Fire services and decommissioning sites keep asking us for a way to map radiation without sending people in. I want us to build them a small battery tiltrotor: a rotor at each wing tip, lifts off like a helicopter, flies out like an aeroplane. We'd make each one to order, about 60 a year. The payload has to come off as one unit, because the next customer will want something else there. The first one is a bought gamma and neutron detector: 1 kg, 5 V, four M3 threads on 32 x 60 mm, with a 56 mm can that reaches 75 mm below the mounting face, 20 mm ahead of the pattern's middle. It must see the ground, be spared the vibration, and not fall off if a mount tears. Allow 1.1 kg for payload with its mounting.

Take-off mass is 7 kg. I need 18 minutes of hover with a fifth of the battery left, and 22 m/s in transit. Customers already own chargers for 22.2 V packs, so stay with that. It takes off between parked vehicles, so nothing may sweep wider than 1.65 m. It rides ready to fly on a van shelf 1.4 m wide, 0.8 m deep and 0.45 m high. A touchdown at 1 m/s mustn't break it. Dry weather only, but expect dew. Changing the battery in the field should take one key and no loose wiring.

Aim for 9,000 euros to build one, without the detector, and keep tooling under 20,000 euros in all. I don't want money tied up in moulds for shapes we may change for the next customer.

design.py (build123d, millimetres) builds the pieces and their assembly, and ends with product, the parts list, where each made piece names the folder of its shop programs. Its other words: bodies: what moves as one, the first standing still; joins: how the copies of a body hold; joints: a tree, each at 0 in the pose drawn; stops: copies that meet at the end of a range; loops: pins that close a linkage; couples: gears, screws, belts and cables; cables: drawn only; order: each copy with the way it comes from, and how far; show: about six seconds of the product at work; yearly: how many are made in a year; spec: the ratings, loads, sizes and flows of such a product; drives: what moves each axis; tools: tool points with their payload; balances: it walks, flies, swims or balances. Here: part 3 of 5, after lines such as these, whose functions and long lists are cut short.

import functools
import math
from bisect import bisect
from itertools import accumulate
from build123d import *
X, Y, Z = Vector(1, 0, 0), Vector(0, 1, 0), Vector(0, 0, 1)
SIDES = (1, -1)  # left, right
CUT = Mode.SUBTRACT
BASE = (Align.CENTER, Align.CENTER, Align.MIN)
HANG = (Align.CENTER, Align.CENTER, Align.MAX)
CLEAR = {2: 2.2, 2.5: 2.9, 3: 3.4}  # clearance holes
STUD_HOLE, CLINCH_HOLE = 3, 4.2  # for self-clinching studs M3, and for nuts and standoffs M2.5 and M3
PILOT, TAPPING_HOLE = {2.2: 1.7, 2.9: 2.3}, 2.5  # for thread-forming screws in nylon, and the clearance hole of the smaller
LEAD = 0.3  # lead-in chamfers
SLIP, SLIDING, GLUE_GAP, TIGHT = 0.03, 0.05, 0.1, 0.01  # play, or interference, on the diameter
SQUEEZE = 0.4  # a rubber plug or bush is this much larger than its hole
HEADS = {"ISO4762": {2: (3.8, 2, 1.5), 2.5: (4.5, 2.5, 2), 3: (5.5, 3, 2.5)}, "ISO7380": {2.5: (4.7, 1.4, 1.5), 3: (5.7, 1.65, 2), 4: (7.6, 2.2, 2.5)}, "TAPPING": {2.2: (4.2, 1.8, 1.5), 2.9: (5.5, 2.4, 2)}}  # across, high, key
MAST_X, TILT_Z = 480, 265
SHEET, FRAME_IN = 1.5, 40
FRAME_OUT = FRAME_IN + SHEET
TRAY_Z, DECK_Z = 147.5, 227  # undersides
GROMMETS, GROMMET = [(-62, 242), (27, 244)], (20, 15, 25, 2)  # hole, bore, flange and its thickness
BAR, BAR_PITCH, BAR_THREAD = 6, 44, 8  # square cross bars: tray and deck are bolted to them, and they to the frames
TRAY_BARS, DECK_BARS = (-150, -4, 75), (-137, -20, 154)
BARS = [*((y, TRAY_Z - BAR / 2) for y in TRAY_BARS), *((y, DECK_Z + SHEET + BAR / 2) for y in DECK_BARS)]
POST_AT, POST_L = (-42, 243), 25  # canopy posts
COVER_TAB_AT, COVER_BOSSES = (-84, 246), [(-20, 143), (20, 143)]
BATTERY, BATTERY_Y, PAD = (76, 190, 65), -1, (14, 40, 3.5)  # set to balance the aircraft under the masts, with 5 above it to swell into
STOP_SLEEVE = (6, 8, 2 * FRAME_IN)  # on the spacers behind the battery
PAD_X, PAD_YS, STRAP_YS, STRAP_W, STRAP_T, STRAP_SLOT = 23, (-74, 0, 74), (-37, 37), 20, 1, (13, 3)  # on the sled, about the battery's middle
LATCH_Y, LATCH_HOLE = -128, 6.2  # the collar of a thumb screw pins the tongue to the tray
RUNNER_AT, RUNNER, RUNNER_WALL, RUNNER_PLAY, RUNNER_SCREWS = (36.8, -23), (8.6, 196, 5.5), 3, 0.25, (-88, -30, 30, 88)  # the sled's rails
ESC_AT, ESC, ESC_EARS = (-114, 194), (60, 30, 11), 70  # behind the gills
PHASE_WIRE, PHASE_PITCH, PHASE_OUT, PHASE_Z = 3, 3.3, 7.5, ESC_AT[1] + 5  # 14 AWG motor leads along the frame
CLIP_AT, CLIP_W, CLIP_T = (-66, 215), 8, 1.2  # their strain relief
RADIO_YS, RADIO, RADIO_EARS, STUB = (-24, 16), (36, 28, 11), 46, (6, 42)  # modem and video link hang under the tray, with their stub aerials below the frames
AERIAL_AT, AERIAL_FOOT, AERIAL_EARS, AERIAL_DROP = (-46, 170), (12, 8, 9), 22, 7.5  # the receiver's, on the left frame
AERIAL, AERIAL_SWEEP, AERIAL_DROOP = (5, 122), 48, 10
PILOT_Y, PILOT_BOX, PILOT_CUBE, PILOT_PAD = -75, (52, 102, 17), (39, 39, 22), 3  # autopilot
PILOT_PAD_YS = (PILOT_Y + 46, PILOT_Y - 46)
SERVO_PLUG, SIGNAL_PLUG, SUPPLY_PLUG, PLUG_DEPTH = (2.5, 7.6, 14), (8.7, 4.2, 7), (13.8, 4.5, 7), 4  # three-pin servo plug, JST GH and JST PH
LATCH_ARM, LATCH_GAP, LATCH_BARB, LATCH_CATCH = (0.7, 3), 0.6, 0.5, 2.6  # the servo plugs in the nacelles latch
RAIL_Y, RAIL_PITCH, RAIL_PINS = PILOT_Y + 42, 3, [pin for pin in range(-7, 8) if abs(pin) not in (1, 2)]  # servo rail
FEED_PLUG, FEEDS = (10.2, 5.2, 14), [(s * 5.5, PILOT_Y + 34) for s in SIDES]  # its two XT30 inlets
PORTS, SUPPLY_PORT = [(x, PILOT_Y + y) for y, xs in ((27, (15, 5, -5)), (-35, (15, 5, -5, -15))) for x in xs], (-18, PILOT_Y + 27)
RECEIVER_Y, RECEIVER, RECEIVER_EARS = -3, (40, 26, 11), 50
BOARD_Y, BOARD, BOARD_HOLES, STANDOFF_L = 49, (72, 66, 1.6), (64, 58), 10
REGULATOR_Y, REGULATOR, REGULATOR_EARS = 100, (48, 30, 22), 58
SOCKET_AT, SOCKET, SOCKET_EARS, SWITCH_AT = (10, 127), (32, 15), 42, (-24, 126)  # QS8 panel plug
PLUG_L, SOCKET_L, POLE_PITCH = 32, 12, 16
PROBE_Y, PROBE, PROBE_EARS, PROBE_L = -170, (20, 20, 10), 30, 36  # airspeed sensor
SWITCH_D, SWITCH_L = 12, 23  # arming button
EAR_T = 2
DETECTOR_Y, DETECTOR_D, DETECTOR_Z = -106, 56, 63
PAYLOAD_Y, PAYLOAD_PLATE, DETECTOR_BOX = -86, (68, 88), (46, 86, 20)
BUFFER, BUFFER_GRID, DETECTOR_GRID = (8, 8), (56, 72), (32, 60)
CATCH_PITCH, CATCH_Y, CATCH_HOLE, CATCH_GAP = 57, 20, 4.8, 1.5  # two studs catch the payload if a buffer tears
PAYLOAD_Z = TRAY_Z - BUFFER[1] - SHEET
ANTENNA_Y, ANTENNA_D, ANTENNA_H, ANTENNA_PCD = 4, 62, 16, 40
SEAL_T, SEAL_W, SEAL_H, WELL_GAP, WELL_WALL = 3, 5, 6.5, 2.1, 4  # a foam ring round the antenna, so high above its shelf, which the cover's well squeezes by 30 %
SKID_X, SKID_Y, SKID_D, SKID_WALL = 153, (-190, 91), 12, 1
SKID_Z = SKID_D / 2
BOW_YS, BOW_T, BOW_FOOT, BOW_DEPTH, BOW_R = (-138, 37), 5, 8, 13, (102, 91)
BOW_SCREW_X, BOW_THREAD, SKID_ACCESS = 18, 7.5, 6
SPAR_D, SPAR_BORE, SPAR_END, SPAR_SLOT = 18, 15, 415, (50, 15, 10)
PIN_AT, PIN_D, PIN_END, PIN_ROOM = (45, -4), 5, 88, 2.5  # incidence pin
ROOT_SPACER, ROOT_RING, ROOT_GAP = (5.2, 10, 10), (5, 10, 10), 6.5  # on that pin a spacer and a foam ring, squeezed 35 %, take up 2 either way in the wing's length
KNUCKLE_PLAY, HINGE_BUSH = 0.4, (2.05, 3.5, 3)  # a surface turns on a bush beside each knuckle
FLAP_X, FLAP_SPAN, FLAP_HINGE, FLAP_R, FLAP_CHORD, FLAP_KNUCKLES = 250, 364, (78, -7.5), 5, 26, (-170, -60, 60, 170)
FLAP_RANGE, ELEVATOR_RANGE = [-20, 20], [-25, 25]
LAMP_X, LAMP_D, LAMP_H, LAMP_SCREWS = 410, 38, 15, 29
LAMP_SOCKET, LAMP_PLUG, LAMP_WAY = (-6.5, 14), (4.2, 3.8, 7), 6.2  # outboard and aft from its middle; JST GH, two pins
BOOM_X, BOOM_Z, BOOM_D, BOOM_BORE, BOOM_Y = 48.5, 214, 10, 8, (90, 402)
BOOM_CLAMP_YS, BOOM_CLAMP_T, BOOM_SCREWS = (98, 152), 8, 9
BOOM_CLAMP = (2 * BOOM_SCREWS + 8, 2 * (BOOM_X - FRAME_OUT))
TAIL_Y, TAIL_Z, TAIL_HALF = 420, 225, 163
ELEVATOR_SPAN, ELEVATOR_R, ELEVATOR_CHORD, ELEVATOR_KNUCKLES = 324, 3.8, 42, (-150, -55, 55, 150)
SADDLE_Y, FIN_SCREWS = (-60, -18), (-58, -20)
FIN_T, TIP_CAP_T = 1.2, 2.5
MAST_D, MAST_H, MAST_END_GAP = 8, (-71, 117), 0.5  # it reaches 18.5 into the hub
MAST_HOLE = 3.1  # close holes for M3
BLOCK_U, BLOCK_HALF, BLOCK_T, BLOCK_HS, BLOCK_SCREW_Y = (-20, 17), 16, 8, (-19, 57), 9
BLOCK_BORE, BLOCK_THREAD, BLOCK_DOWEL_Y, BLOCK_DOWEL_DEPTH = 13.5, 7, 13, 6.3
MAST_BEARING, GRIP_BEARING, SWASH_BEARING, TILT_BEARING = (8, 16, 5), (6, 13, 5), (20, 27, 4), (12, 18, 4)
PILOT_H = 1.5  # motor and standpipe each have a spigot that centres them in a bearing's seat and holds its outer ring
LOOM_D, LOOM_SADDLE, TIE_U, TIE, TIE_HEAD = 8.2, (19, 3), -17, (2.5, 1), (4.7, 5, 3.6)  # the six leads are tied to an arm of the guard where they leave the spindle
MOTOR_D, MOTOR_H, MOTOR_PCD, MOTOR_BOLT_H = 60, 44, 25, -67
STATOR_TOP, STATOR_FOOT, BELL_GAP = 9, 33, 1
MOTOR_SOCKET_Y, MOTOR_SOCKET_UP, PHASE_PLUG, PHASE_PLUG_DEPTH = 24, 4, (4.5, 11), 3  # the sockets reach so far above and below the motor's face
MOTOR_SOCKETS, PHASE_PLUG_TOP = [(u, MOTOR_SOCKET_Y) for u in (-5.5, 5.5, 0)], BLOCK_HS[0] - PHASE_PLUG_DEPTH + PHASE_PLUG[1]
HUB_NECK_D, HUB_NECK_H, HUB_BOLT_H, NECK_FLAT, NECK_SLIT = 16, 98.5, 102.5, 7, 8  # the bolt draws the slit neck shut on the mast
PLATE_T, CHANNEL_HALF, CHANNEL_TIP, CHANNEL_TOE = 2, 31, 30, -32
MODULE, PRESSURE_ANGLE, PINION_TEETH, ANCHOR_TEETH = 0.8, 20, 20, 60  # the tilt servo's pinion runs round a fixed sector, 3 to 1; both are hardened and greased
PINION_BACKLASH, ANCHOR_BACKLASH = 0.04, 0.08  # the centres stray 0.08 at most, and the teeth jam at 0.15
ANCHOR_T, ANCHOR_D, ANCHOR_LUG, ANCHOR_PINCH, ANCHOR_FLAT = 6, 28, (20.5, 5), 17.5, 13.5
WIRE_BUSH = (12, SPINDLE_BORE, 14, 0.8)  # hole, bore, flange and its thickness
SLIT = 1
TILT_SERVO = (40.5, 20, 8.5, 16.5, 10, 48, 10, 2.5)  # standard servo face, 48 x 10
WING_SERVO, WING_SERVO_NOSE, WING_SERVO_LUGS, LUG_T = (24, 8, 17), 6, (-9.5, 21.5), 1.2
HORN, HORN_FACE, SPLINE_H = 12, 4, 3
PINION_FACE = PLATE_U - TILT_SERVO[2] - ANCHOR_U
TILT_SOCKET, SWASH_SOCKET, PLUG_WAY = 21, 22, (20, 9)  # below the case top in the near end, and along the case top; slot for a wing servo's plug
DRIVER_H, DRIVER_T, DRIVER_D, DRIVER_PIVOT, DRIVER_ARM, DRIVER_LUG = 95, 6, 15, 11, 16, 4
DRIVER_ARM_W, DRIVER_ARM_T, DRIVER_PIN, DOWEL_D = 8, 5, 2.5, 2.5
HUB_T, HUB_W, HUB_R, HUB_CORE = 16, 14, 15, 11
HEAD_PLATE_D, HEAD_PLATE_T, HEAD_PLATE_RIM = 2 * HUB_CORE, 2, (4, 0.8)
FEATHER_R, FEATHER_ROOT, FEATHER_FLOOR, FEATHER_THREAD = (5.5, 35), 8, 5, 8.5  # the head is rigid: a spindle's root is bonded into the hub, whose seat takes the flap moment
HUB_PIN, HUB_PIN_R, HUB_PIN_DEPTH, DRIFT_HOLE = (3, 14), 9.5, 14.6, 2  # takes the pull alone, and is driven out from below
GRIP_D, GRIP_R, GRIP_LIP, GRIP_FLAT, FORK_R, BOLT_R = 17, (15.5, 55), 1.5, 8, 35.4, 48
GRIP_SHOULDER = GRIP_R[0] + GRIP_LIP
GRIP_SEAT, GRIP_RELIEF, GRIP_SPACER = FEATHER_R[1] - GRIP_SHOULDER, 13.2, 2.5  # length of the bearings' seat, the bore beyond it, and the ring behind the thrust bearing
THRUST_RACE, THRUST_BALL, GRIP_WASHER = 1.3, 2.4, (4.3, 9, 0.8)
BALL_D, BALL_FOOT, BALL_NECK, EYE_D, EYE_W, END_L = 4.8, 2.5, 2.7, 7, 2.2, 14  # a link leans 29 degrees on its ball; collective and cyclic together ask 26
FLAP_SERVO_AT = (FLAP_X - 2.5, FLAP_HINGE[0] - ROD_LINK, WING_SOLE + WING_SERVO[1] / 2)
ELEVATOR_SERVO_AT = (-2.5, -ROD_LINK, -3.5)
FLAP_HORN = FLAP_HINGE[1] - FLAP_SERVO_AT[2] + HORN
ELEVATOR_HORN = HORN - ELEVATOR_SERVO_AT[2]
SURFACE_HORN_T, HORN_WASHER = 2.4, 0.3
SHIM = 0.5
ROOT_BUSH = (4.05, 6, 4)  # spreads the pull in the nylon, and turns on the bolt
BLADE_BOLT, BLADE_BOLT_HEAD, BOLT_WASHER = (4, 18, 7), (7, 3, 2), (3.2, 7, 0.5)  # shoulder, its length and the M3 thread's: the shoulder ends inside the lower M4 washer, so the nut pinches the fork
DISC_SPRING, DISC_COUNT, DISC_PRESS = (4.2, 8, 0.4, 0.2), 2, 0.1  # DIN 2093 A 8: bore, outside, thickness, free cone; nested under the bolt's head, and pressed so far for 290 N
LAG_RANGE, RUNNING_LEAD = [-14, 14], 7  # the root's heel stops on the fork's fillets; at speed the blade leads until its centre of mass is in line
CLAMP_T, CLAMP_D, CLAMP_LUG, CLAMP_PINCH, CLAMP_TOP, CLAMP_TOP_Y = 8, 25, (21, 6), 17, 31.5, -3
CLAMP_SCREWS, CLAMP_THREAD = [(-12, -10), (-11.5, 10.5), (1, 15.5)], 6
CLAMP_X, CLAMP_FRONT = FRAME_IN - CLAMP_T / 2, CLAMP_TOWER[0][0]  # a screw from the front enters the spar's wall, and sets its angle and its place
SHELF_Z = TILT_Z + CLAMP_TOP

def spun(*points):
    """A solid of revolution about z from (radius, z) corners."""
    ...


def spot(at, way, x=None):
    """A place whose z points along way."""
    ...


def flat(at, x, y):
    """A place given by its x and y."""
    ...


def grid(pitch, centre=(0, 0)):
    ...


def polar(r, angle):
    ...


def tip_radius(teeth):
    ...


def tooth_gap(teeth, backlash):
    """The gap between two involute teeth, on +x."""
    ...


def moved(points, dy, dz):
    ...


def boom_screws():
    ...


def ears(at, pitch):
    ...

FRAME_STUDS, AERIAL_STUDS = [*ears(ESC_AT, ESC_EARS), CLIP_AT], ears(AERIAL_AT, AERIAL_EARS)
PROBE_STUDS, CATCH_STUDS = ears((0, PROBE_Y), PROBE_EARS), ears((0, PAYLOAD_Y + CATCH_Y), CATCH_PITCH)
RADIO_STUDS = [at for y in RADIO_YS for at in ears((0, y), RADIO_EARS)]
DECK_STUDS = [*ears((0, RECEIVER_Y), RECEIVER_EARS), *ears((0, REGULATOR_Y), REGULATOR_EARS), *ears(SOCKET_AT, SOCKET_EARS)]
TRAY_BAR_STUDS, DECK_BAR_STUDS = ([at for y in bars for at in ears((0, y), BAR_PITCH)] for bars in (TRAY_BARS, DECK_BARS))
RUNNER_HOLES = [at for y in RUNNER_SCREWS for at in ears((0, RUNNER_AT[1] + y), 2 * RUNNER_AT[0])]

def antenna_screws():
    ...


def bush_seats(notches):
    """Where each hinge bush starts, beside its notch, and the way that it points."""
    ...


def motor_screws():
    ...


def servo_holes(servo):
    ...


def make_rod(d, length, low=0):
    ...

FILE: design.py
def make_grommet():
    """Its groove lies from z = 0 down."""
    hole, bore, flange, t = GROMMET
    with BuildPart() as grommet:
        with Locations((0, 0, t / 2), (0, 0, -SHEET - t / 2)):
            Cylinder(flange / 2, t)
        fillet(grommet.edges(), 0.4 * t)
        Cylinder(hole / 2, SHEET, align=HANG)
        Cylinder(bore / 2, 4 * t, mode=CUT)
    return grommet.part


def make_wire_clip():
    """Its foot stands on z = 0, and its loop grips three wires side by side."""
    middle = PHASE_Z + PHASE_PITCH - CLIP_AT[1]
    with BuildPart() as clip:
        with BuildSketch(Plane.XZ):
            Polygon((CLIP_W / 2, 0), (CLIP_W / 2, CLIP_T), (middle + PHASE_PITCH, CLIP_T), (middle + PHASE_PITCH, PHASE_OUT), (middle - PHASE_PITCH, PHASE_OUT), (middle - PHASE_PITCH, 0), align=None)
            with Locations((middle, PHASE_OUT)):
                SlotCenterToCenter(2 * PHASE_PITCH, PHASE_WIRE + 2 * CLIP_T)
                SlotCenterToCenter(2 * PHASE_PITCH, PHASE_WIRE, mode=CUT)
        extrude(amount=CLIP_W / 2, both=True)
        Cylinder(CLEAR[3] / 2, CLIP_T, align=BASE, mode=CUT)
    return clip.part


def make_cable_tie():
    """Drawn closed round the loom, which runs along z, and the guard's arm at -y."""
    (width, t), low = TIE, LOOM_D / 2 + LOOM_SADDLE[1]
    with BuildPart() as tie:
        with BuildSketch():
            for gain, mode in ((t, Mode.ADD), (0, CUT)):
                Circle(LOOM_D / 2 + gain, mode=mode)
                Rectangle(LOOM_D + 2 * gain, low + gain, align=(Align.CENTER, Align.MAX), mode=mode)
        extrude(amount=width / 2, both=True)
        with Locations((0, LOOM_D / 2, 0)):
            Box(TIE_HEAD[1], TIE_HEAD[2], TIE_HEAD[0], align=(Align.CENTER, Align.MIN, Align.CENTER))
    return tie.part


def make_stud(length):
    """z = 0 is the sheet's far face, in which its head lies flush; the head is left off."""
    with BuildPart() as stud:
        add(spun((0, 0), (1.5, 0), (1.5, length - 0.35), (1.15, length), (0, length)))
    return stud.part


def make_clinch_nut(d):
    with BuildPart() as nut:
        add(spun((d / 2, -0.9), (CLINCH_HOLE / 2, -0.9), (CLINCH_HOLE / 2, 0), (3.15, 0), (3.15, 1.5), (d / 2, 1.5)))
    return nut.part

def make_skid_plug():
    r, stem = SKID_D / 2, SKID_D / 2 - SKID_WALL + SQUEEZE / 2
    with BuildPart() as plug:
        add(spun((0, -8), (stem - 0.7, -8), (stem, -7), (stem, 0), (r, 0), (r, 1), (r - 1.5, 2), (0, 2.4)))
    return plug.part


def make_wire_bush():
    hole, bore, flange, t = WIRE_BUSH
    with BuildPart() as bush:
        add(spun((bore / 2, -PLATE_T), (hole / 2, -PLATE_T), ((hole + SQUEEZE) / 2, 0.5 - PLATE_T), ((hole + SQUEEZE) / 2, 0), (flange / 2, 0), (flange / 2, t), (bore / 2 + t / 2, t), (bore / 2, t / 2)))
    return bush.part


def make_motor_base():
    """Its face is z = 0, and the motor hangs below."""
    with BuildPart() as base:
        add(spun((4.5, 0), (19, 0), (19, -2), (MOTOR_D / 2, -2), (MOTOR_D / 2, -4), (17, -4), (17, -7), (10, -7), (10, -STATOR_FOOT - 1), (4.5, -STATOR_FOOT - 1)))
        spigot = (MAST_BEARING[1] - SLIP) / 2
        add(spun((BLOCK_BORE / 2, 0), (spigot, 0), (spigot, PILOT_H - LEAD), (spigot - LEAD, PILOT_H), (BLOCK_BORE / 2, PILOT_H)))
        with Locations(*motor_screws()):
            Cylinder(1.5, 6, align=HANG, mode=CUT)
        with PolarLocations(24, 10, 135, 300):
            Cylinder(2.8, 10, mode=CUT)
        with Locations(*MOTOR_SOCKETS):
            Cylinder(PHASE_PLUG[0] / 2 + 0.9, 2 * MOTOR_SOCKET_UP)
        with Locations(*[(*at, -PHASE_PLUG_DEPTH) for at in MOTOR_SOCKETS]):
            Cylinder(PHASE_PLUG[0] / 2, PHASE_PLUG[1], align=BASE, mode=CUT)
    return base.part


def make_motor_stator():
    with BuildPart() as stator:
        with BuildSketch(Plane.XY.offset(-STATOR_FOOT)):
            Circle(14)
            with PolarLocations(19.5, 12, 15):
                Rectangle(12.4, 6.6)
            Circle(10, mode=CUT)
        extrude(amount=STATOR_FOOT - STATOR_TOP)
    return stator.part


def make_motor_bell():
    """Its boss is slit, and clamps the mast as the hub's neck does."""
    r, bore, low, top = MOTOR_D / 2, MAST_D / 2, MAST_H[0] - BLOCK_HS[0], -STATOR_FOOT - 1 - BELL_GAP
    with BuildPart() as bell:
        add(spun((r - 3.6, -4.6), (r, -4.6), (r, 2 - MOTOR_H), (r - 2, -MOTOR_H), (8, -MOTOR_H), (8, low), (bore, low), (bore, top), (7, top), (8, 3 - MOTOR_H), (r - 3.6, 3 - MOTOR_H)))
        with Locations((0, 0, -MOTOR_H)), PolarLocations(18, 6):
            Cylinder(5.5, 8, mode=CUT)
        with Locations(spot((0, 0, MOTOR_BOLT_H - BLOCK_HS[0]), X)):
            Cylinder(MAST_HOLE / 2, HUB_NECK_D, mode=CUT)
        with Locations(*[(s * (NECK_FLAT + 1), 0, -MOTOR_H) for s in SIDES]):
            Box(2, 10, 10, align=HANG, mode=CUT)
        with Locations((0, 0, low)):
            Box(SLIT, 2 * HUB_NECK_D, NECK_SLIT, align=BASE, mode=CUT)
    return bell.part


SERVO_SOCKETS = {"Tilt servo": spot((PLUG_DEPTH - TILT_SERVO[4], 0, -TILT_SOCKET), -X, Z), "Swash servo": Pos(SWASH_SOCKET, 0, -PLUG_DEPTH),
                 "Wing servo": spot((WING_SERVO[0] / 2 - WING_SERVO_NOSE, 0, PLUG_DEPTH - WING_SERVO[2]), -Z, Y)}


def make_servo_case(servo, screw, socket):
    """The shaft is z, the case top z = 0, and the long end lies at +x."""
    length, width, up, down, nose, along, _, ear = servo
    with BuildPart() as case:
        with BuildSketch():
            with Locations((length / 2 - nose, 0)):
                RectangleRounded(length, width, 1)
        extrude(amount=-up - down)
        with BuildSketch(Plane.XY.offset(-up)):
            with Locations((length / 2 - nose, 0)):
                RectangleRounded(along + 6, width - 1, 1.5)
            with Locations(*servo_holes(servo)):
                Circle(CLEAR[screw] / 2, mode=CUT)
        extrude(amount=ear)
        Cylinder(width / 2 - 3.5, 0.7, align=BASE)
        Cylinder(screw + 0.05, 8, mode=CUT)
        add(socket * latch_socket(), mode=CUT)
    return case.part


def make_wing_servo_case():
    length, thick, deep = WING_SERVO
    with BuildPart() as case:
        with Locations((length / 2 - WING_SERVO_NOSE, 0, 0)):
            Box(length, thick, deep, align=HANG)
        with BuildSketch(Plane.XZ):
            with Locations((sum(WING_SERVO_LUGS) / 2, -deep / 2)):
                SlotCenterToCenter(WING_SERVO_LUGS[1] - WING_SERVO_LUGS[0], 6)
            with Locations(*[(x, -deep / 2) for x in WING_SERVO_LUGS]):
                Circle(1.2, mode=CUT)
        extrude(amount=LUG_T / 2, both=True)
        Cylinder(3.5, 0.7, align=BASE)
        Cylinder(2.55, 8, mode=CUT)
        add(SERVO_SOCKETS["Wing servo"] * make_plug(SERVO_PLUG), mode=CUT)
    return case.part


def make_servo_output(d, screw):
    """Its spline of 25 teeth drives the horn; the teeth are left off both."""
    with BuildPart() as output:
        with Locations((0, 0, SPLINE_H)):
            Cylinder(d / 2, SPLINE_H + 3.95, align=HANG)
            Cylinder(screw / 2, 5.5, align=HANG, mode=CUT)
    return output.part


def make_horn(arm, d, screw, face):
    with BuildPart() as horn:
        with BuildSketch(Plane.XY.offset(1)):
            Circle(d / 2 + 1.6)
            SlotCenterPoint((arm / 2, 0), (arm, 0), 2.4 * screw)
            Circle(CLEAR[screw] / 2, mode=CUT)
            with Locations((arm, 0)):
                Circle(screw / 2, mode=CUT)
        extrude(amount=face - 1)
        Cylinder(d / 2, SPLINE_H, align=BASE, mode=CUT)
    return horn.part


def make_tilt_pinion():
    with BuildPart() as pinion:
        with BuildSketch(Plane.XY.offset(PINION_FACE - ANCHOR_T)):
            Circle(tip_radius(PINION_TEETH))
            with PolarLocations(0, PINION_TEETH):
                add(tooth_gap(PINION_TEETH, PINION_BACKLASH), mode=CUT)
            Circle(CLEAR[3] / 2, mode=CUT)
        extrude(amount=ANCHOR_T)
        Cylinder(3, SPLINE_H, align=BASE, mode=CUT)
    return pinion.part


def make_link_ball():
    """Bolted along z, with a neck at each end."""
    with BuildPart() as ball:
        Sphere(BALL_D / 2)
        Cylinder(BALL_NECK / 2, 2 * BALL_FOOT)
        Cylinder(1.03, 2 * BALL_D, mode=CUT)
    return ball.part


def make_ball_end(length=END_L, pinned=False):
    """The eye's axis is z and the shank lies along x. pinned: it ends in a plain eye for a pin along y."""
    with BuildPart() as end:
        Cylinder(EYE_D / 2, EYE_W)
        with Locations((length / 4, 0, 0)):
            Box(length / 2, 3.6, EYE_W)
        with Locations(spot((5, 0, 0), X)):
            Cylinder(1.9, length - 5, align=BASE)
        with Locations(spot((length, 0, 0), Y if pinned else X)):
            if pinned:
                Cylinder(2.5, DRIVER_LUG)
                Cylinder(DRIVER_PIN / 2 + 0.02, DRIVER_LUG, mode=CUT)
            else:
                Cylinder(1, 8, align=HANG, mode=CUT)
        Sphere(BALL_D / 2 + 0.03, mode=CUT)
    return end.part


def make_box(size, pitch=0, fins=0):
    """A cased unit that stands on z = 0, with an ear at each end."""
    with BuildPart() as box:
        with BuildSketch():
            RectangleRounded(*size[:2], 2)
        extrude(amount=size[2])
        if fins:
            with Locations((0, 0, size[2])), GridLocations(1, size[1] / fins, 1, fins - 1):
                Box(size[0], 2, 2.5, align=HANG, mode=CUT)
        if pitch:
            with BuildSketch():
                SlotCenterToCenter(pitch, 7)
                with Locations(*ears((0, 0), pitch)):
                    Circle(CLEAR[3] / 2, mode=CUT)
            extrude(amount=EAR_T)
    return box.part


def make_radio(fins=0):
    with BuildPart() as radio:
        add(make_box(RADIO, RADIO_EARS, fins))
        with Locations((0, 0, RADIO[2] / 2)):
            add(make_rod(STUB[0], STUB[1] + RADIO[2] / 2))
    return radio.part


def make_aerial():
    """Its foot stands on z = 0, with x aft and y up."""
    out, ahead = polar(polar(1, AERIAL_DROOP)[0], AERIAL_SWEEP)
    with BuildPart() as aerial:
        add(make_box(AERIAL_FOOT, AERIAL_EARS))
        with Locations((0, -AERIAL_DROP)):
            Cylinder(AERIAL[0], AERIAL_FOOT[2], align=BASE)
        with Locations(spot((0, -AERIAL_DROP, AERIAL_FOOT[2] - 2), (-ahead, -polar(1, AERIAL_DROOP)[1], out))):
            add(make_rod(*AERIAL))
    return aerial.part


def rail_sockets():
    return [(pin * RAIL_PITCH, RAIL_Y) for pin in RAIL_PINS]


def make_plug(size):
    """Keyed by two bevelled corners."""
    x, y, key = size[0] / 2, size[1] / 2, 0.7
    with BuildPart() as plug:
        with BuildSketch():
            Polygon((-x, -y), (x, -y), (x, y - key), (x - key, y), (key - x, y), (-x, y - key), align=None)
        extrude(amount=size[2])
    return plug.part


def make_latch_plug():
    """A servo plug with a barbed arm on its side, which a finger presses in to free it."""
    (thick, _, length), (t, width) = SERVO_PLUG, LATCH_ARM
    inner, outer = thick / 2 + LATCH_GAP, thick / 2 + LATCH_GAP + t
    with BuildPart() as plug:
        add(make_plug(SERVO_PLUG))
        with BuildSketch(Plane.XZ):
            Polygon((inner, 1), (outer, 1), (outer + LATCH_BARB, LATCH_CATCH - 0.4), (outer + LATCH_BARB, LATCH_CATCH), (outer, LATCH_CATCH), (outer, length), (0, length), (0, length - 2), (inner, length - 2), align=None)
        extrude(amount=width / 2, both=True)
    return plug.part


def latch_socket():
    """Room for that plug, with a catch for its barb."""
    outer, width, align = SERVO_PLUG[0] / 2 + LATCH_GAP + LATCH_ARM[0], LATCH_ARM[1] + 0.2, (Align.MIN, Align.CENTER, Align.MIN)
    with BuildPart() as socket:
        add(make_plug(SERVO_PLUG))
        Box(outer + 0.05, width, SERVO_PLUG[2], align=align)
        Box(outer + LATCH_BARB + 0.1, width, LATCH_CATCH + 0.1, align=align)
    return socket.part


def make_autopilot():
    with BuildPart() as pilot:
        add(make_box(PILOT_BOX))
        with Locations((0, 0, PILOT_BOX[2])):
            add(make_box(PILOT_CUBE))
        for plug, sockets in ((SERVO_PLUG, rail_sockets()), (FEED_PLUG, FEEDS), (SIGNAL_PLUG, PORTS), (SUPPLY_PLUG, [SUPPLY_PORT])):
            with Locations(*[(x, y - PILOT_Y, PILOT_BOX[2] - PLUG_DEPTH) for x, y in sockets]):
                add(make_plug(plug), mode=CUT)
    return pilot.part


def make_airspeed_sensor():
    with BuildPart() as sensor:
        add(make_box(PROBE, PROBE_EARS))
        with Locations(spot((0, 0, PROBE[2] - 3), Y)):
            Cylinder(2, PROBE_L, align=BASE)
            with Locations((0, 0, PROBE_L)):
                Cylinder(0.7, 15, align=HANG, mode=CUT)
    return sensor.part


def make_battery():
    with BuildPart() as battery:
        Box(*BATTERY, align=BASE)
        fillet(battery.edges().filter_by(Axis.Y), 3)
    return battery.part


def make_strap():
    """Round the battery and through the sled's slots; z = 0 is the sled's underside."""
    low = SHEET + PAD[2]
    with BuildPart() as strap:
        with BuildSketch(Plane.XZ):
            for t, mode in ((STRAP_T, Mode.ADD), (0, CUT)):
                with Locations((0, low + BATTERY[2] / 2)):
                    RectangleRounded(BATTERY[0] + 2 * t, BATTERY[2] + 2 * t, 3 + t, mode=mode)
                with Locations((0, low / 2)):
                    Rectangle(2 * (STRAP_SLOT[0] + t), low + 2 * t, mode=mode)
        extrude(amount=STRAP_W / 2, both=True)
    return strap.part


def make_power_socket():
    """QS8 panel half: its flange lies on z = 0 and its shroud hangs below."""
    with BuildPart() as socket:
        add(make_box((*SOCKET, 7), SOCKET_EARS))
        Box(*SOCKET, SOCKET_L, align=HANG)
        with Locations((0, 0, -2)):
            Box(SOCKET[0] - 2, SOCKET[1] - 2, SOCKET_L, align=HANG, mode=CUT)
        fillet(socket.edges().filter_by(Axis.Z).group_by(Axis.Z)[0], 0.9)
    return socket.part


def make_power_plug():
    with BuildPart() as plug:
        Box(SOCKET[0] - 2, SOCKET[1] - 2, SOCKET_L - 2, align=HANG)
        with Locations((0, 0, 2 - SOCKET_L)):
            Box(*SOCKET, PLUG_L - SOCKET_L + 2, align=HANG)
    return plug.part


def make_arming_switch():
    """Its head seats on z = 0."""
    r = SWITCH_D / 2
    with BuildPart() as switch:
        add(spun((0, -18), (r - 1, -18), (r - 1, -12), (r, -12), (r, 0), (r + 1, 0), (r + 1, 0.7), (r + 0.2, 1.5), (4.6, 1.5), (4.6, -2.6), (0, -2.6)))
        with Locations(*[(s * 2.5, 0, -SWITCH_L) for s in SIDES]):
            Box(0.5, 2.2, 6, align=BASE)
    return switch.part


def make_detector():
    """The scintillator's can under its analyser; z = 0 is the mounting face."""
    with BuildPart() as detector:
        with BuildSketch():
            RectangleRounded(*DETECTOR_BOX[:2], 3)
        extrude(amount=-DETECTOR_BOX[2])
        r, low = DETECTOR_D / 2, DETECTOR_Z - PAYLOAD_Z
        with Locations((0, DETECTOR_Y - PAYLOAD_Y, 0)):
            add(spun((0, low), (r - 5, low), (r, low + 3), (r, -8), (0, -8)))
        with Locations(*grid(DETECTOR_GRID)):
            Cylinder(1.5, 6, align=HANG, mode=CUT)
    return detector.part


def make_antenna():
    with BuildPart() as antenna:
        Cylinder(ANTENNA_D / 2, ANTENNA_H, align=BASE)
        fillet(antenna.edges().sort_by(Axis.Z)[-1], 5)
        with Locations(*antenna_screws()):
            Cylinder(1.5, 6, align=BASE, mode=CUT)
    return antenna.part


def lamp_socket(s):
    """In a lamp that hangs with its x aft, under the left wing if s is 1."""
    return spot((LAMP_SOCKET[1], s * LAMP_SOCKET[0], PLUG_DEPTH), -Z, Y)


def make_lamp(s):
    with BuildPart() as lamp:
        Cylinder(LAMP_D / 2, LAMP_H, align=BASE)
        fillet(lamp.edges().sort_by(Axis.Z)[-1], 11)
        with Locations(*ears((0, 0), LAMP_SCREWS)):
            Cylinder(TAPPING_HOLE / 2, LAMP_H, align=BASE, mode=CUT)
            with Locations((0, 0, 3.5)):
                Cylinder(2.5, LAMP_H, align=BASE, mode=CUT)
        Cylinder(9, 0.5, align=BASE, mode=CUT)
        add(lamp_socket(s) * make_plug(LAMP_PLUG), mode=CUT)
    return lamp.part


# ======== Where each copy goes, in the order of assembly
# Socket screws are of class 12.9 and button screws of 10.9. The bright ones are coated with zinc flake, never electroplated.
# Screws that go into metal without a locknut are set with medium threadlocker, and pressed bearings and dowels with retaining compound; neither is listed as a join

PLACES, BODIES, JOINS, JOINTS, STOPS, LOOPS, COUPLES, DRIVES = {}, {"airframe": []}, [], [], [], [], [], []
SIDE_NAMES = {1: "left", -1: "right"}


def copy_of(piece, place, body="airframe"):
    PLACES.setdefault(piece, []).append(place)
    name = f"{piece}-{len(PLACES[piece])}"
    BODIES.setdefault(body, []).append(name)
    return name


def axis_of(place):
    return Plane(place).z_dir


def joint(name, kind, on, moves, at, axis, **more):
    JOINTS.append({"name": name, "type": kind, "on": on, "moves": moves, "at": at, "axis": axis, **more})


class Bench:
    """The steps that build the aircraft, or a group that is built aside."""

    def __init__(self, name=None, body="airframe"):
        self.name, self.body, self.steps = name, body, []

    def step(self, copies, way=None, travel=30, **more):
        self.steps.append({"put": list(copies), **({"from": way, "travel": travel} if way else {}), **more})
        return copies

    def put(self, piece, place, way=None, travel=30, body=None, **more):
        return self.step([copy_of(piece, place, body or self.body)], way, travel, **more)[0]

    def unit(self, parts, place, way, travel=30):
        """The parts of one bought unit, as (piece, body)."""
        return self.step([copy_of(piece, place, body) for piece, body in parts], way, travel)

    def screws(self, piece, places, body=None, travel=22):
        return [self.put(piece, place, axis_of(place), travel, body) for place in places]

    def take(self, group, way, travel=40):
        self.steps += [{"group": group.name, "steps": group.steps}, {"put": ["@" + group.name], "from": way, "travel": travel}]


def join(kind, piece, *others):
    JOINS.extend([piece, other, kind] for other in others)


def up_from(points, z, way=Z):
    return [spot((x, y, z), way) for x, y in points]


def on_frame(s, points, out=0):
    return [spot((s * (FRAME_OUT + out), y, z), X * s) for y, z in points]


def clinch(bench, sheet, piece, places, way=None):
    """Self-clinching studs, standoffs or nuts, pressed into a sheet after anodising. A stud or standoff goes in from behind."""
    join("press", sheet, *[bench.put(piece, place, way or -axis_of(place), 20) for place in places])


def bolt_ball(bench, at, way, body, screw="Screw M2x8"):
    bench.screws(screw, [spot(at + way * BALL_FOOT, way)], body, 10)


def pushrod(bench, name, a, a_way, a_body, b, b_way, b_body, nut=False):
    """A rod with a ball end at each end, bolted to two bodies."""
    along, length = (b - a).normalized(), round((b - a).length) - 16
    rod = Bench(name, name)
    rod.put(f"Link rod {length}", spot((a + b) / 2 + along * length / 2, along))
    for at, way, body, s in ((a, a_way, a_body, 1), (b, b_way, b_body, -1)):
        rod.unit([("Ball end", name), ("Link ball", body)], spot(at, way, along * s), along * -s, 10)
    if nut:
        bench.put("Washer M2", spot(b - b_way * (BALL_FOOT + HORN_WASHER), b_way), b_way, 8, b_body)
    bench.take(rod, (a_way + b_way).normalized(), 15)
    bolt_ball(bench, a, a_way, a_body)
    bolt_ball(bench, b, b_way, b_body, "Screw M2x12" if nut else "Screw M2x8")
    if nut:
        bench.put("Locknut M2", spot(b - b_way * (BALL_FOOT + HORN_WASHER + SURFACE_HORN_T), -b_way), -b_way, 8, b_body)
    joint(name, "ball", a_body, name, a, along)
    LOOPS.append({"between": [name, b_body], "type": "ball", "at": b, "axis": along})


def fit_horn(bench, servo, name, on, place, arm, way, travel=30):
    """A servo with its horn, or a gap of its pinion, set along arm. Gives the case and the output."""
    at, shaft, big = place.position, axis_of(place), servo == "Tilt servo"
    parts = bench.unit([(f"{servo} case", on), (f"{servo} output", name)], place, way, travel)
    joint(name, "hinge", on, name, at, shaft)
    return parts, lambda: (bench.put("Tilt pinion" if big else "Servo horn", spot(at, shaft, arm), shaft, 3, name),
                           bench.screws("Button screw M3x8" if big else "Screw M2x6", [spot(at + shaft * (PINION_FACE if big else HORN_FACE), shaft)], name, 7))


def fit_surface(bench, name, piece, hinge, servo_at, out, horn, fixed, rod, limits, notches):
    """A flaperon or the elevator with its hinge rod, servo and pushrod. out: the way that the servo's shaft points."""
    surface = Bench(name, name)
    shell = surface.put(piece, Pos(hinge))
    for x, way in bush_seats(notches):
        aside = X * -way * (HINGE_BUSH[2] + 1)
        join("glue", shell, surface.put("Hinge bush", spot(hinge + X * x, X * way), path=[aside, Y * -15]))
    bench.take(surface, Y, 30)
    join("glue", bench.put(rod[0], spot(hinge - out * rod[1] / 2, out), out, rod[1] + 10), fixed)
    servo, place = Bench(f"{name} servo"), spot(servo_at, out, Y)
    parts, horn_on = fit_horn(servo, "Wing servo", f"{name} horn", "airframe", place, -Z, None)
    horn_on()
    join("press", parts[0], *servo.screws("Servo plug", [place * SERVO_SOCKETS["Wing servo"]]))
    bench.take(servo, -Z, 25)
    bench.screws("Tapping screw 2.2x6.5", [spot(servo_at - out * WING_SERVO[2] / 2 + Y * y - Z * LUG_T / 2, -Z) for y in WING_SERVO_LUGS])
    ball = out * (HORN_FACE + BALL_FOOT)
    pushrod(bench, f"{name} rod", servo_at + ball - Z * HORN, out, f"{name} horn", Vector((servo_at + ball).X, hinge.Y, hinge.Z - horn), out, name, nut=True)
    joint(name, "hinge", "airframe", name, hinge, -X, range=limits)
    DRIVES.append({"joint": name, "by": parts, "rated": 0.18, "peak": 0.5, "speed": 380})


def fit_bars(bench, ys, z, way):
    """Cross bars on the studs of a sheet, whose face at z looks along way."""
    for y in ys:
        bench.put("Cross bar", Pos(Vector(0, y, z) + way * BAR / 2), way)
        bench.screws("Locknut M3", up_from(ears((0, y), BAR_PITCH), z + way.Z * BAR, way))


def build_fuselage(main):
    top, deck_top = TRAY_Z + SHEET, DECK_Z + SHEET
    tray = main.put("Tray", Pos(0, 0, TRAY_Z))
    clinch(main, tray, "Stud M3x8", up_from(PROBE_STUDS + RADIO_STUDS, top, -Z))
    clinch(main, tray, "Stud M3x12", up_from(TRAY_BAR_STUDS, top, -Z))
    clinch(main, tray, "Stud M3x18", up_from(CATCH_STUDS, top, -Z))
    clinch(main, tray, "Clinch nut M3", up_from([(0, LATCH_Y)], TRAY_Z, -Z), -Z)
    fit_bars(main, TRAY_BARS, TRAY_Z, -Z)
    for s in SIDES:
        main.put("Sled rail", spot((s * RUNNER_AT[0], RUNNER_AT[1], top), Z, X * s), Z)
    main.screws("Tapping screw 2.2x6.5", up_from(RUNNER_HOLES, TRAY_Z, -Z))
    for y in BOW_YS:
        main.put("Bow", flat((0, y, 0), X, Z), -Z)
        main.screws("Button screw M3x8", up_from(ears((0, y), 2 * BOW_SCREW_X), top))
    seat = SKID_Z + math.sqrt((SKID_D / 2 - SKID_WALL) ** 2 - (HEADS["ISO4762"][3][0] / 2) ** 2)
    for s in SIDES:
        skid = main.put("Skid", Pos(s * SKID_X, 0, SKID_Z), -Z)
        main.screws("Screw M3x8", up_from([(s * SKID_X, y) for y in BOW_YS], seat, -Z))
        join("press", skid, *main.screws("Skid plug", [spot((s * SKID_X, y, SKID_Z), way) for y, way in zip(SKID_Y, (-Y, Y))]))

    payload, buffers = Bench("payload"), grid(BUFFER_GRID, (0, PAYLOAD_Y))
    payload.put("Detector", Pos(0, PAYLOAD_Y, PAYLOAD_Z))
    payload.put("Payload plate", Pos(0, PAYLOAD_Y, PAYLOAD_Z), Z)
    payload.screws("Button screw M3x6", up_from(grid(DETECTOR_GRID, (0, PAYLOAD_Y)), PAYLOAD_Z + SHEET))
    for at in buffers:
        payload.put("Buffer", Pos(*at, PAYLOAD_Z + SHEET), Z)
        payload.screws("Button screw M3x4", up_from([at], PAYLOAD_Z, -Z))
    main.take(payload, -Z)
    main.screws("Button screw M3x4", up_from(buffers, top))
    main.screws("Locknut M3", up_from(CATCH_STUDS, PAYLOAD_Z - CATCH_GAP, -Z))
    main.put("Airspeed sensor", spot((0, PROBE_Y, TRAY_Z), -Z, X), -Z)
    for piece, y in zip(("Modem", "Video link"), RADIO_YS):
        main.put(piece, spot((0, y, TRAY_Z), -Z, X), -Z)
    main.screws("Locknut M3", up_from(PROBE_STUDS + RADIO_STUDS, TRAY_Z - EAR_T, -Z))

    deck = Bench("deck")
    plate = deck.put("Deck", Pos(0, 0, DECK_Z))
    corners = grid(BOARD_HOLES, (0, BOARD_Y))
    clinch(deck, plate, "Stud M3x8", up_from(DECK_STUDS, DECK_Z))
    clinch(deck, plate, "Stud M3x12", up_from(DECK_BAR_STUDS, DECK_Z))
    clinch(deck, plate, "Board spacer", up_from(corners, DECK_Z))
    fit_bars(deck, DECK_BARS, deck_top, Z)
    deck.unit([("Arming switch", "airframe"), ("Arming button", "arming button")], spot((*SWITCH_AT, DECK_Z), -Z, X), -Z)
    deck.put("Switch nut", Pos(*SWITCH_AT, deck_top), Z)
    joint("arming button", "slide", "airframe", "arming button", Vector(*SWITCH_AT, DECK_Z - 1.5), Z, range=[0, 1.5], holds_by="hand")  # it springs back
    pads = [deck.put("Autopilot pad", Pos(0, y, deck_top), Z) for y in PILOT_PAD_YS]
    join("glue", plate, *pads)
    join("glue", deck.put("Autopilot", Pos(0, PILOT_Y, deck_top + PILOT_PAD), Z), *pads)
    for piece, at in (("Receiver", (0, RECEIVER_Y)), ("Servo regulator", (0, REGULATOR_Y)), ("Power socket", SOCKET_AT)):
        deck.put(piece, Pos(*at, deck_top), Z)
    deck.screws("Locknut M3", up_from(DECK_STUDS, deck_top + EAR_T))
    deck.put("Power board", Pos(0, BOARD_Y, DECK_Z + STANDOFF_L), Z)
    deck.screws("Button screw M3x6", up_from(corners, DECK_Z + STANDOFF_L + BOARD[2]))

    spar_clamps, boom_clamps = [], {}
    for s in SIDES[::-1]:
        side = Bench(f"{SIDE_NAMES[s]} frame")
        frame = side.put("Side frame", flat((s * (FRAME_IN + SHEET / 2), 0, 0), Y, Z))
        clinch(side, frame, "Stud M3x8", on_frame(s, FRAME_STUDS, -SHEET))
        clinch(side, frame, "Clinch nut M3", [spot((s * FRAME_IN, *COVER_TAB_AT), X * -s)], X * -s)
        join("snap", frame, *side.screws("Grommet", on_frame(s, GROMMETS)))
        spar_clamps.append(side.put("Spar clamp", flat((s * CLAMP_X, 0, TILT_Z), Y, Z), X * -s))
        side.screws("Button screw M3x8", on_frame(s, moved(CLAMP_SCREWS, 0, TILT_Z)))
        side.put("Canopy post", on_frame(s, [POST_AT])[0], X * s)
        side.screws("Button screw M3x6", [spot((s * FRAME_IN, *POST_AT), X * -s)])
        side.put("Speed controller", spot((s * FRAME_OUT, *ESC_AT), X * s, Y), X * s)
        side.put("Wire clip", spot((s * FRAME_OUT, *CLIP_AT), X * s, Z), X * s)
        side.screws("Locknut M3", on_frame(s, FRAME_STUDS[:-1], EAR_T) + on_frame(s, [CLIP_AT], CLIP_T))
        if s > 0:
            clinch(side, frame, "Stud M3x8", on_frame(s, AERIAL_STUDS, -SHEET))
        main.take(side, X * s, 130)
        if s < 0:
            main.step([copy_of("Frame spacer", spot((-FRAME_IN, *at), X)) for at in boom_screws()], X, 100)
            main.step([copy_of("Battery stop", spot((-STOP_SLEEVE[2] / 2, *at), X)) for at in boom_screws()[:2]], X, 80)
            main.take(deck, X, 100)
        main.screws("Button screw M3x8", on_frame(s, BARS))
        boom_clamps[s] = [main.put("Boom clamp", flat((s * BOOM_X, y, BOOM_Z), Z, X), X * s) for y in BOOM_CLAMP_YS]
        main.screws("Screw M3x20", on_frame(s, boom_screws(), BOOM_CLAMP[1]))

    tube = Bench("spar")
    spar = tube.put("Spar", Pos(0, 0, TILT_Z))
    join("glue", spar, *[tube.put("Spar insert", spot((s * SPAR_END, 0, TILT_Z), X * -s, -Z), X * s, 40) for s in SIDES])
    main.take(tube, X, 500)
    join("clamp", spar, *spar_clamps)
    join("glue", spar, *[main.put("Slot liner", Pos(s * SPAR_SLOT[0], 0, TILT_Z), -Y, 10) for s in SIDES])
    clamp_tops = ears((0, CLAMP_TOP_Y), 2 * CLAMP_X)
    main.screws("Button screw M3x8", [spot((x, CLAMP_FRONT, TILT_Z), -Y) for x, _ in clamp_tops])
    main.screws("Screw M3x12", up_from([(x, CLAMP_PINCH) for x, _ in clamp_tops], TILT_Z + CLAMP_LUG[1]))
    join("glue", frame, main.put("Incidence pin", spot((-PIN_END, PIN_AT[0], TILT_Z + PIN_AT[1]), X), X, 150))
    antenna = Bench("antenna")
    antenna.put("Antenna shelf", Pos(0, ANTENNA_Y, SHELF_Z))
    dome = antenna.put("Satellite antenna", Pos(0, ANTENNA_Y, SHELF_Z + SHEET), Z)
    join("glue", dome, antenna.put("Antenna seal", Pos(0, ANTENNA_Y, SHELF_Z + SEAL_H), Z))
    antenna.screws("Button screw M3x6", up_from(moved(antenna_screws(), 0, ANTENNA_Y), SHELF_Z, -Z))
    main.take(antenna, Z)
    main.screws("Button screw M3x6", up_from(clamp_tops, SHELF_Z + SHEET))
    return boom_clamps


def build_wing(main, s):
    """The panel slides onto spar and incidence pin; the tilt housing then presses it against spacer and foam ring."""
    side = SIDE_NAMES[s]
    main.put("Root ring", spot((s * FRAME_OUT, PIN_AT[0], TILT_Z + PIN_AT[1]), X * s), X * s, 50)
    main.put("Root spacer", spot((s * (FRAME_OUT + ROOT_GAP), PIN_AT[0], TILT_Z + PIN_AT[1]), X * s), X * s, 50)
    panel = Bench(f"{side} wing")
    wing = panel.put(f"{side.capitalize()} wing", Pos(0, 0, TILT_Z))
    x, y, z = FLAP_SERVO_AT
    fit_surface(panel, f"{side} flaperon", "Flaperon", Vector(s * FLAP_X, FLAP_HINGE[0], TILT_Z + FLAP_HINGE[1]), Vector(s * x, y, TILT_Z + z), X * s, FLAP_HORN, wing, ("Flaperon rod", FLAP_SPAN), FLAP_RANGE, FLAP_KNUCKLES)
    main.take(panel, X * s, 380)


def build_tail(main, boom_clamps):
    tail, hinge = Bench("tail"), Vector(0, TAIL_Y, TAIL_Z)
    plane = tail.put("Tailplane", Pos(hinge))
    fit_surface(tail, "elevator", "Elevator", hinge, hinge + ELEVATOR_SERVO_AT, X, ELEVATOR_HORN, plane, ("Elevator rod", ELEVATOR_SPAN), ELEVATOR_RANGE, ELEVATOR_KNUCKLES)
    for s in SIDES:
        tail.put("Fin", flat(hinge + X * s * (TAIL_HALF + FIN_T / 2), Y, Z), X * s)
        tail.put("Tail tip", flat(hinge + X * s * (TAIL_HALF + FIN_T + TIP_CAP_T / 2), Y, Z), X * s)
        tail.screws("Tapping screw 2.2x9.5", [spot(hinge + (s * (TAIL_HALF + FIN_T + TIP_CAP_T), y, 0), X * s) for y in FIN_SCREWS])
        boom = tail.put("Boom", spot((s * BOOM_X, BOOM_Y[0], BOOM_Z), Y), -Y, 70)
        join("glue", boom, plane)
        join("clamp", boom, *boom_clamps[s])
    main.take(tail, Y, 90)

def build_head(s, centre, radial, ahead):
    """The hub with its three grips. radial(k) and ahead(k) point along blade k and the way that it moves."""
    side = SIDE_NAMES[s]
    rotor = f"{side} rotor"
    head = Bench(f"{side} head", rotor)
    hub = head.put("Hub", spot(centre, Z, radial(0)))
    for k in range(3):
        out, name = radial(k), f"{side} grip {k + 1}"
        at = lambda r: spot(centre + out * r, out, Z)
        join("glue", hub, head.put("Feathering spindle", at(0), out, 20))  # with retaining compound
        head.put("Spindle pin", Pos(centre + out * HUB_PIN_R + Z * (HUB_T / 2 - HUB_PIN[1])), Z, 20)
        width = GRIP_BEARING[2]
        thrust, second = GRIP_SHOULDER + width + GRIP_SPACER, FEATHER_R[1] - width
        grip, bearing = Bench(name, name), [("Grip bearing outer", name), ("Grip bearing inner", rotor)]
        barrel = grip.put("Grip", flat(centre, out, ahead(k)))
        rings = grip.unit(bearing, at(GRIP_SHOULDER), out, 45)
        grip.put("Grip spacer", at(thrust - GRIP_SPACER), out, 40)
        grip.unit([("Thrust housing race", name), ("Thrust shaft race", rotor)], at(thrust), out, 40)
        grip.put("Inner shim", at(second - SHIM), out, 40, rotor)
        rings += grip.unit(bearing, at(second), out, 40)
        join("press", barrel, rings[0], rings[2])
        head.take(grip, out, 25)
        head.put("Washer M4", at(FEATHER_R[1]), out, 30)
        head.screws("Button screw M4x8", [at(FEATHER_R[1] + GRIP_WASHER[2])], travel=32)
        joint(name, "hinge", rotor, name, centre + out * (thrust + 2), out.cross(Z).dot(ahead(k)) * -out)
    head.put("Head plate", Pos(centre + Z * HUB_T / 2), Z)
    head.screws("Button screw M3x6", [Pos(centre + Z * (HUB_T / 2 + HEAD_PLATE_T))])
    return head, hub


def clamp_on_mast(bench, mast, neck, at, way, body):
    """A shanked bolt through a slit neck and the mast, with a locknut; tightened to 1.5 N m."""
    bench.screws("Mast bolt", [spot(at + way * NECK_FLAT, way)], body, 45)
    bench.put("Locknut M3", spot(at - way * NECK_FLAT, -way), -way, 8, body)
    join("clamp", mast, neck)


def fit_blade(main, side, k, centre, out, ahead):
    """The blade leads and lags on the shoulder of its bolt, against the friction of the fork, whose cheeks stay dry.
    The nut is tightened until the blade slips at 0.5 N m, which is 2.5 N at its tip; the disc springs keep that pinch."""
    grip, name, bolt, seat = f"{side} grip {k + 1}", f"{side} blade {k + 1}", centre + out * BOLT_R, GRIP_FLAT + GRIP_WASHER[2]
    blade, barrel, (*_, disc, cone) = Bench(name, name), BODIES[grip][0], DISC_SPRING
    root = blade.put(f"{side.capitalize()} blade", spot(centre, Z, out))
    join("glue", root, blade.put("Blade bush", Pos(bolt - Z * ROOT_BUSH[2] / 2), Z))
    main.take(blade, out, 30)
    main.put("Washer M4", Pos(bolt + Z * GRIP_FLAT), Z, 8, grip)
    for n in range(DISC_COUNT):
        main.put("Disc spring", Pos(bolt + Z * (seat + n * disc)), Z, 8, grip)
    main.screws("Blade bolt", [Pos(bolt + Z * (seat + DISC_COUNT * disc + cone - DISC_PRESS))], grip, 28)
    for piece, depth in (("Washer M4", GRIP_FLAT), ("Washer M3", seat), ("Locknut M3", seat + BOLT_WASHER[2])):
        main.put(piece, spot(bolt - Z * depth, -Z), -Z, 10, grip)
    joint(name, "hinge", grip, name, bolt, out.cross(ahead), range=LAG_RANGE, holds_by=[barrel, root])
    STOPS.extend({"joint": name, "at": end, "between": [root, barrel]} for end in LAG_RANGE)
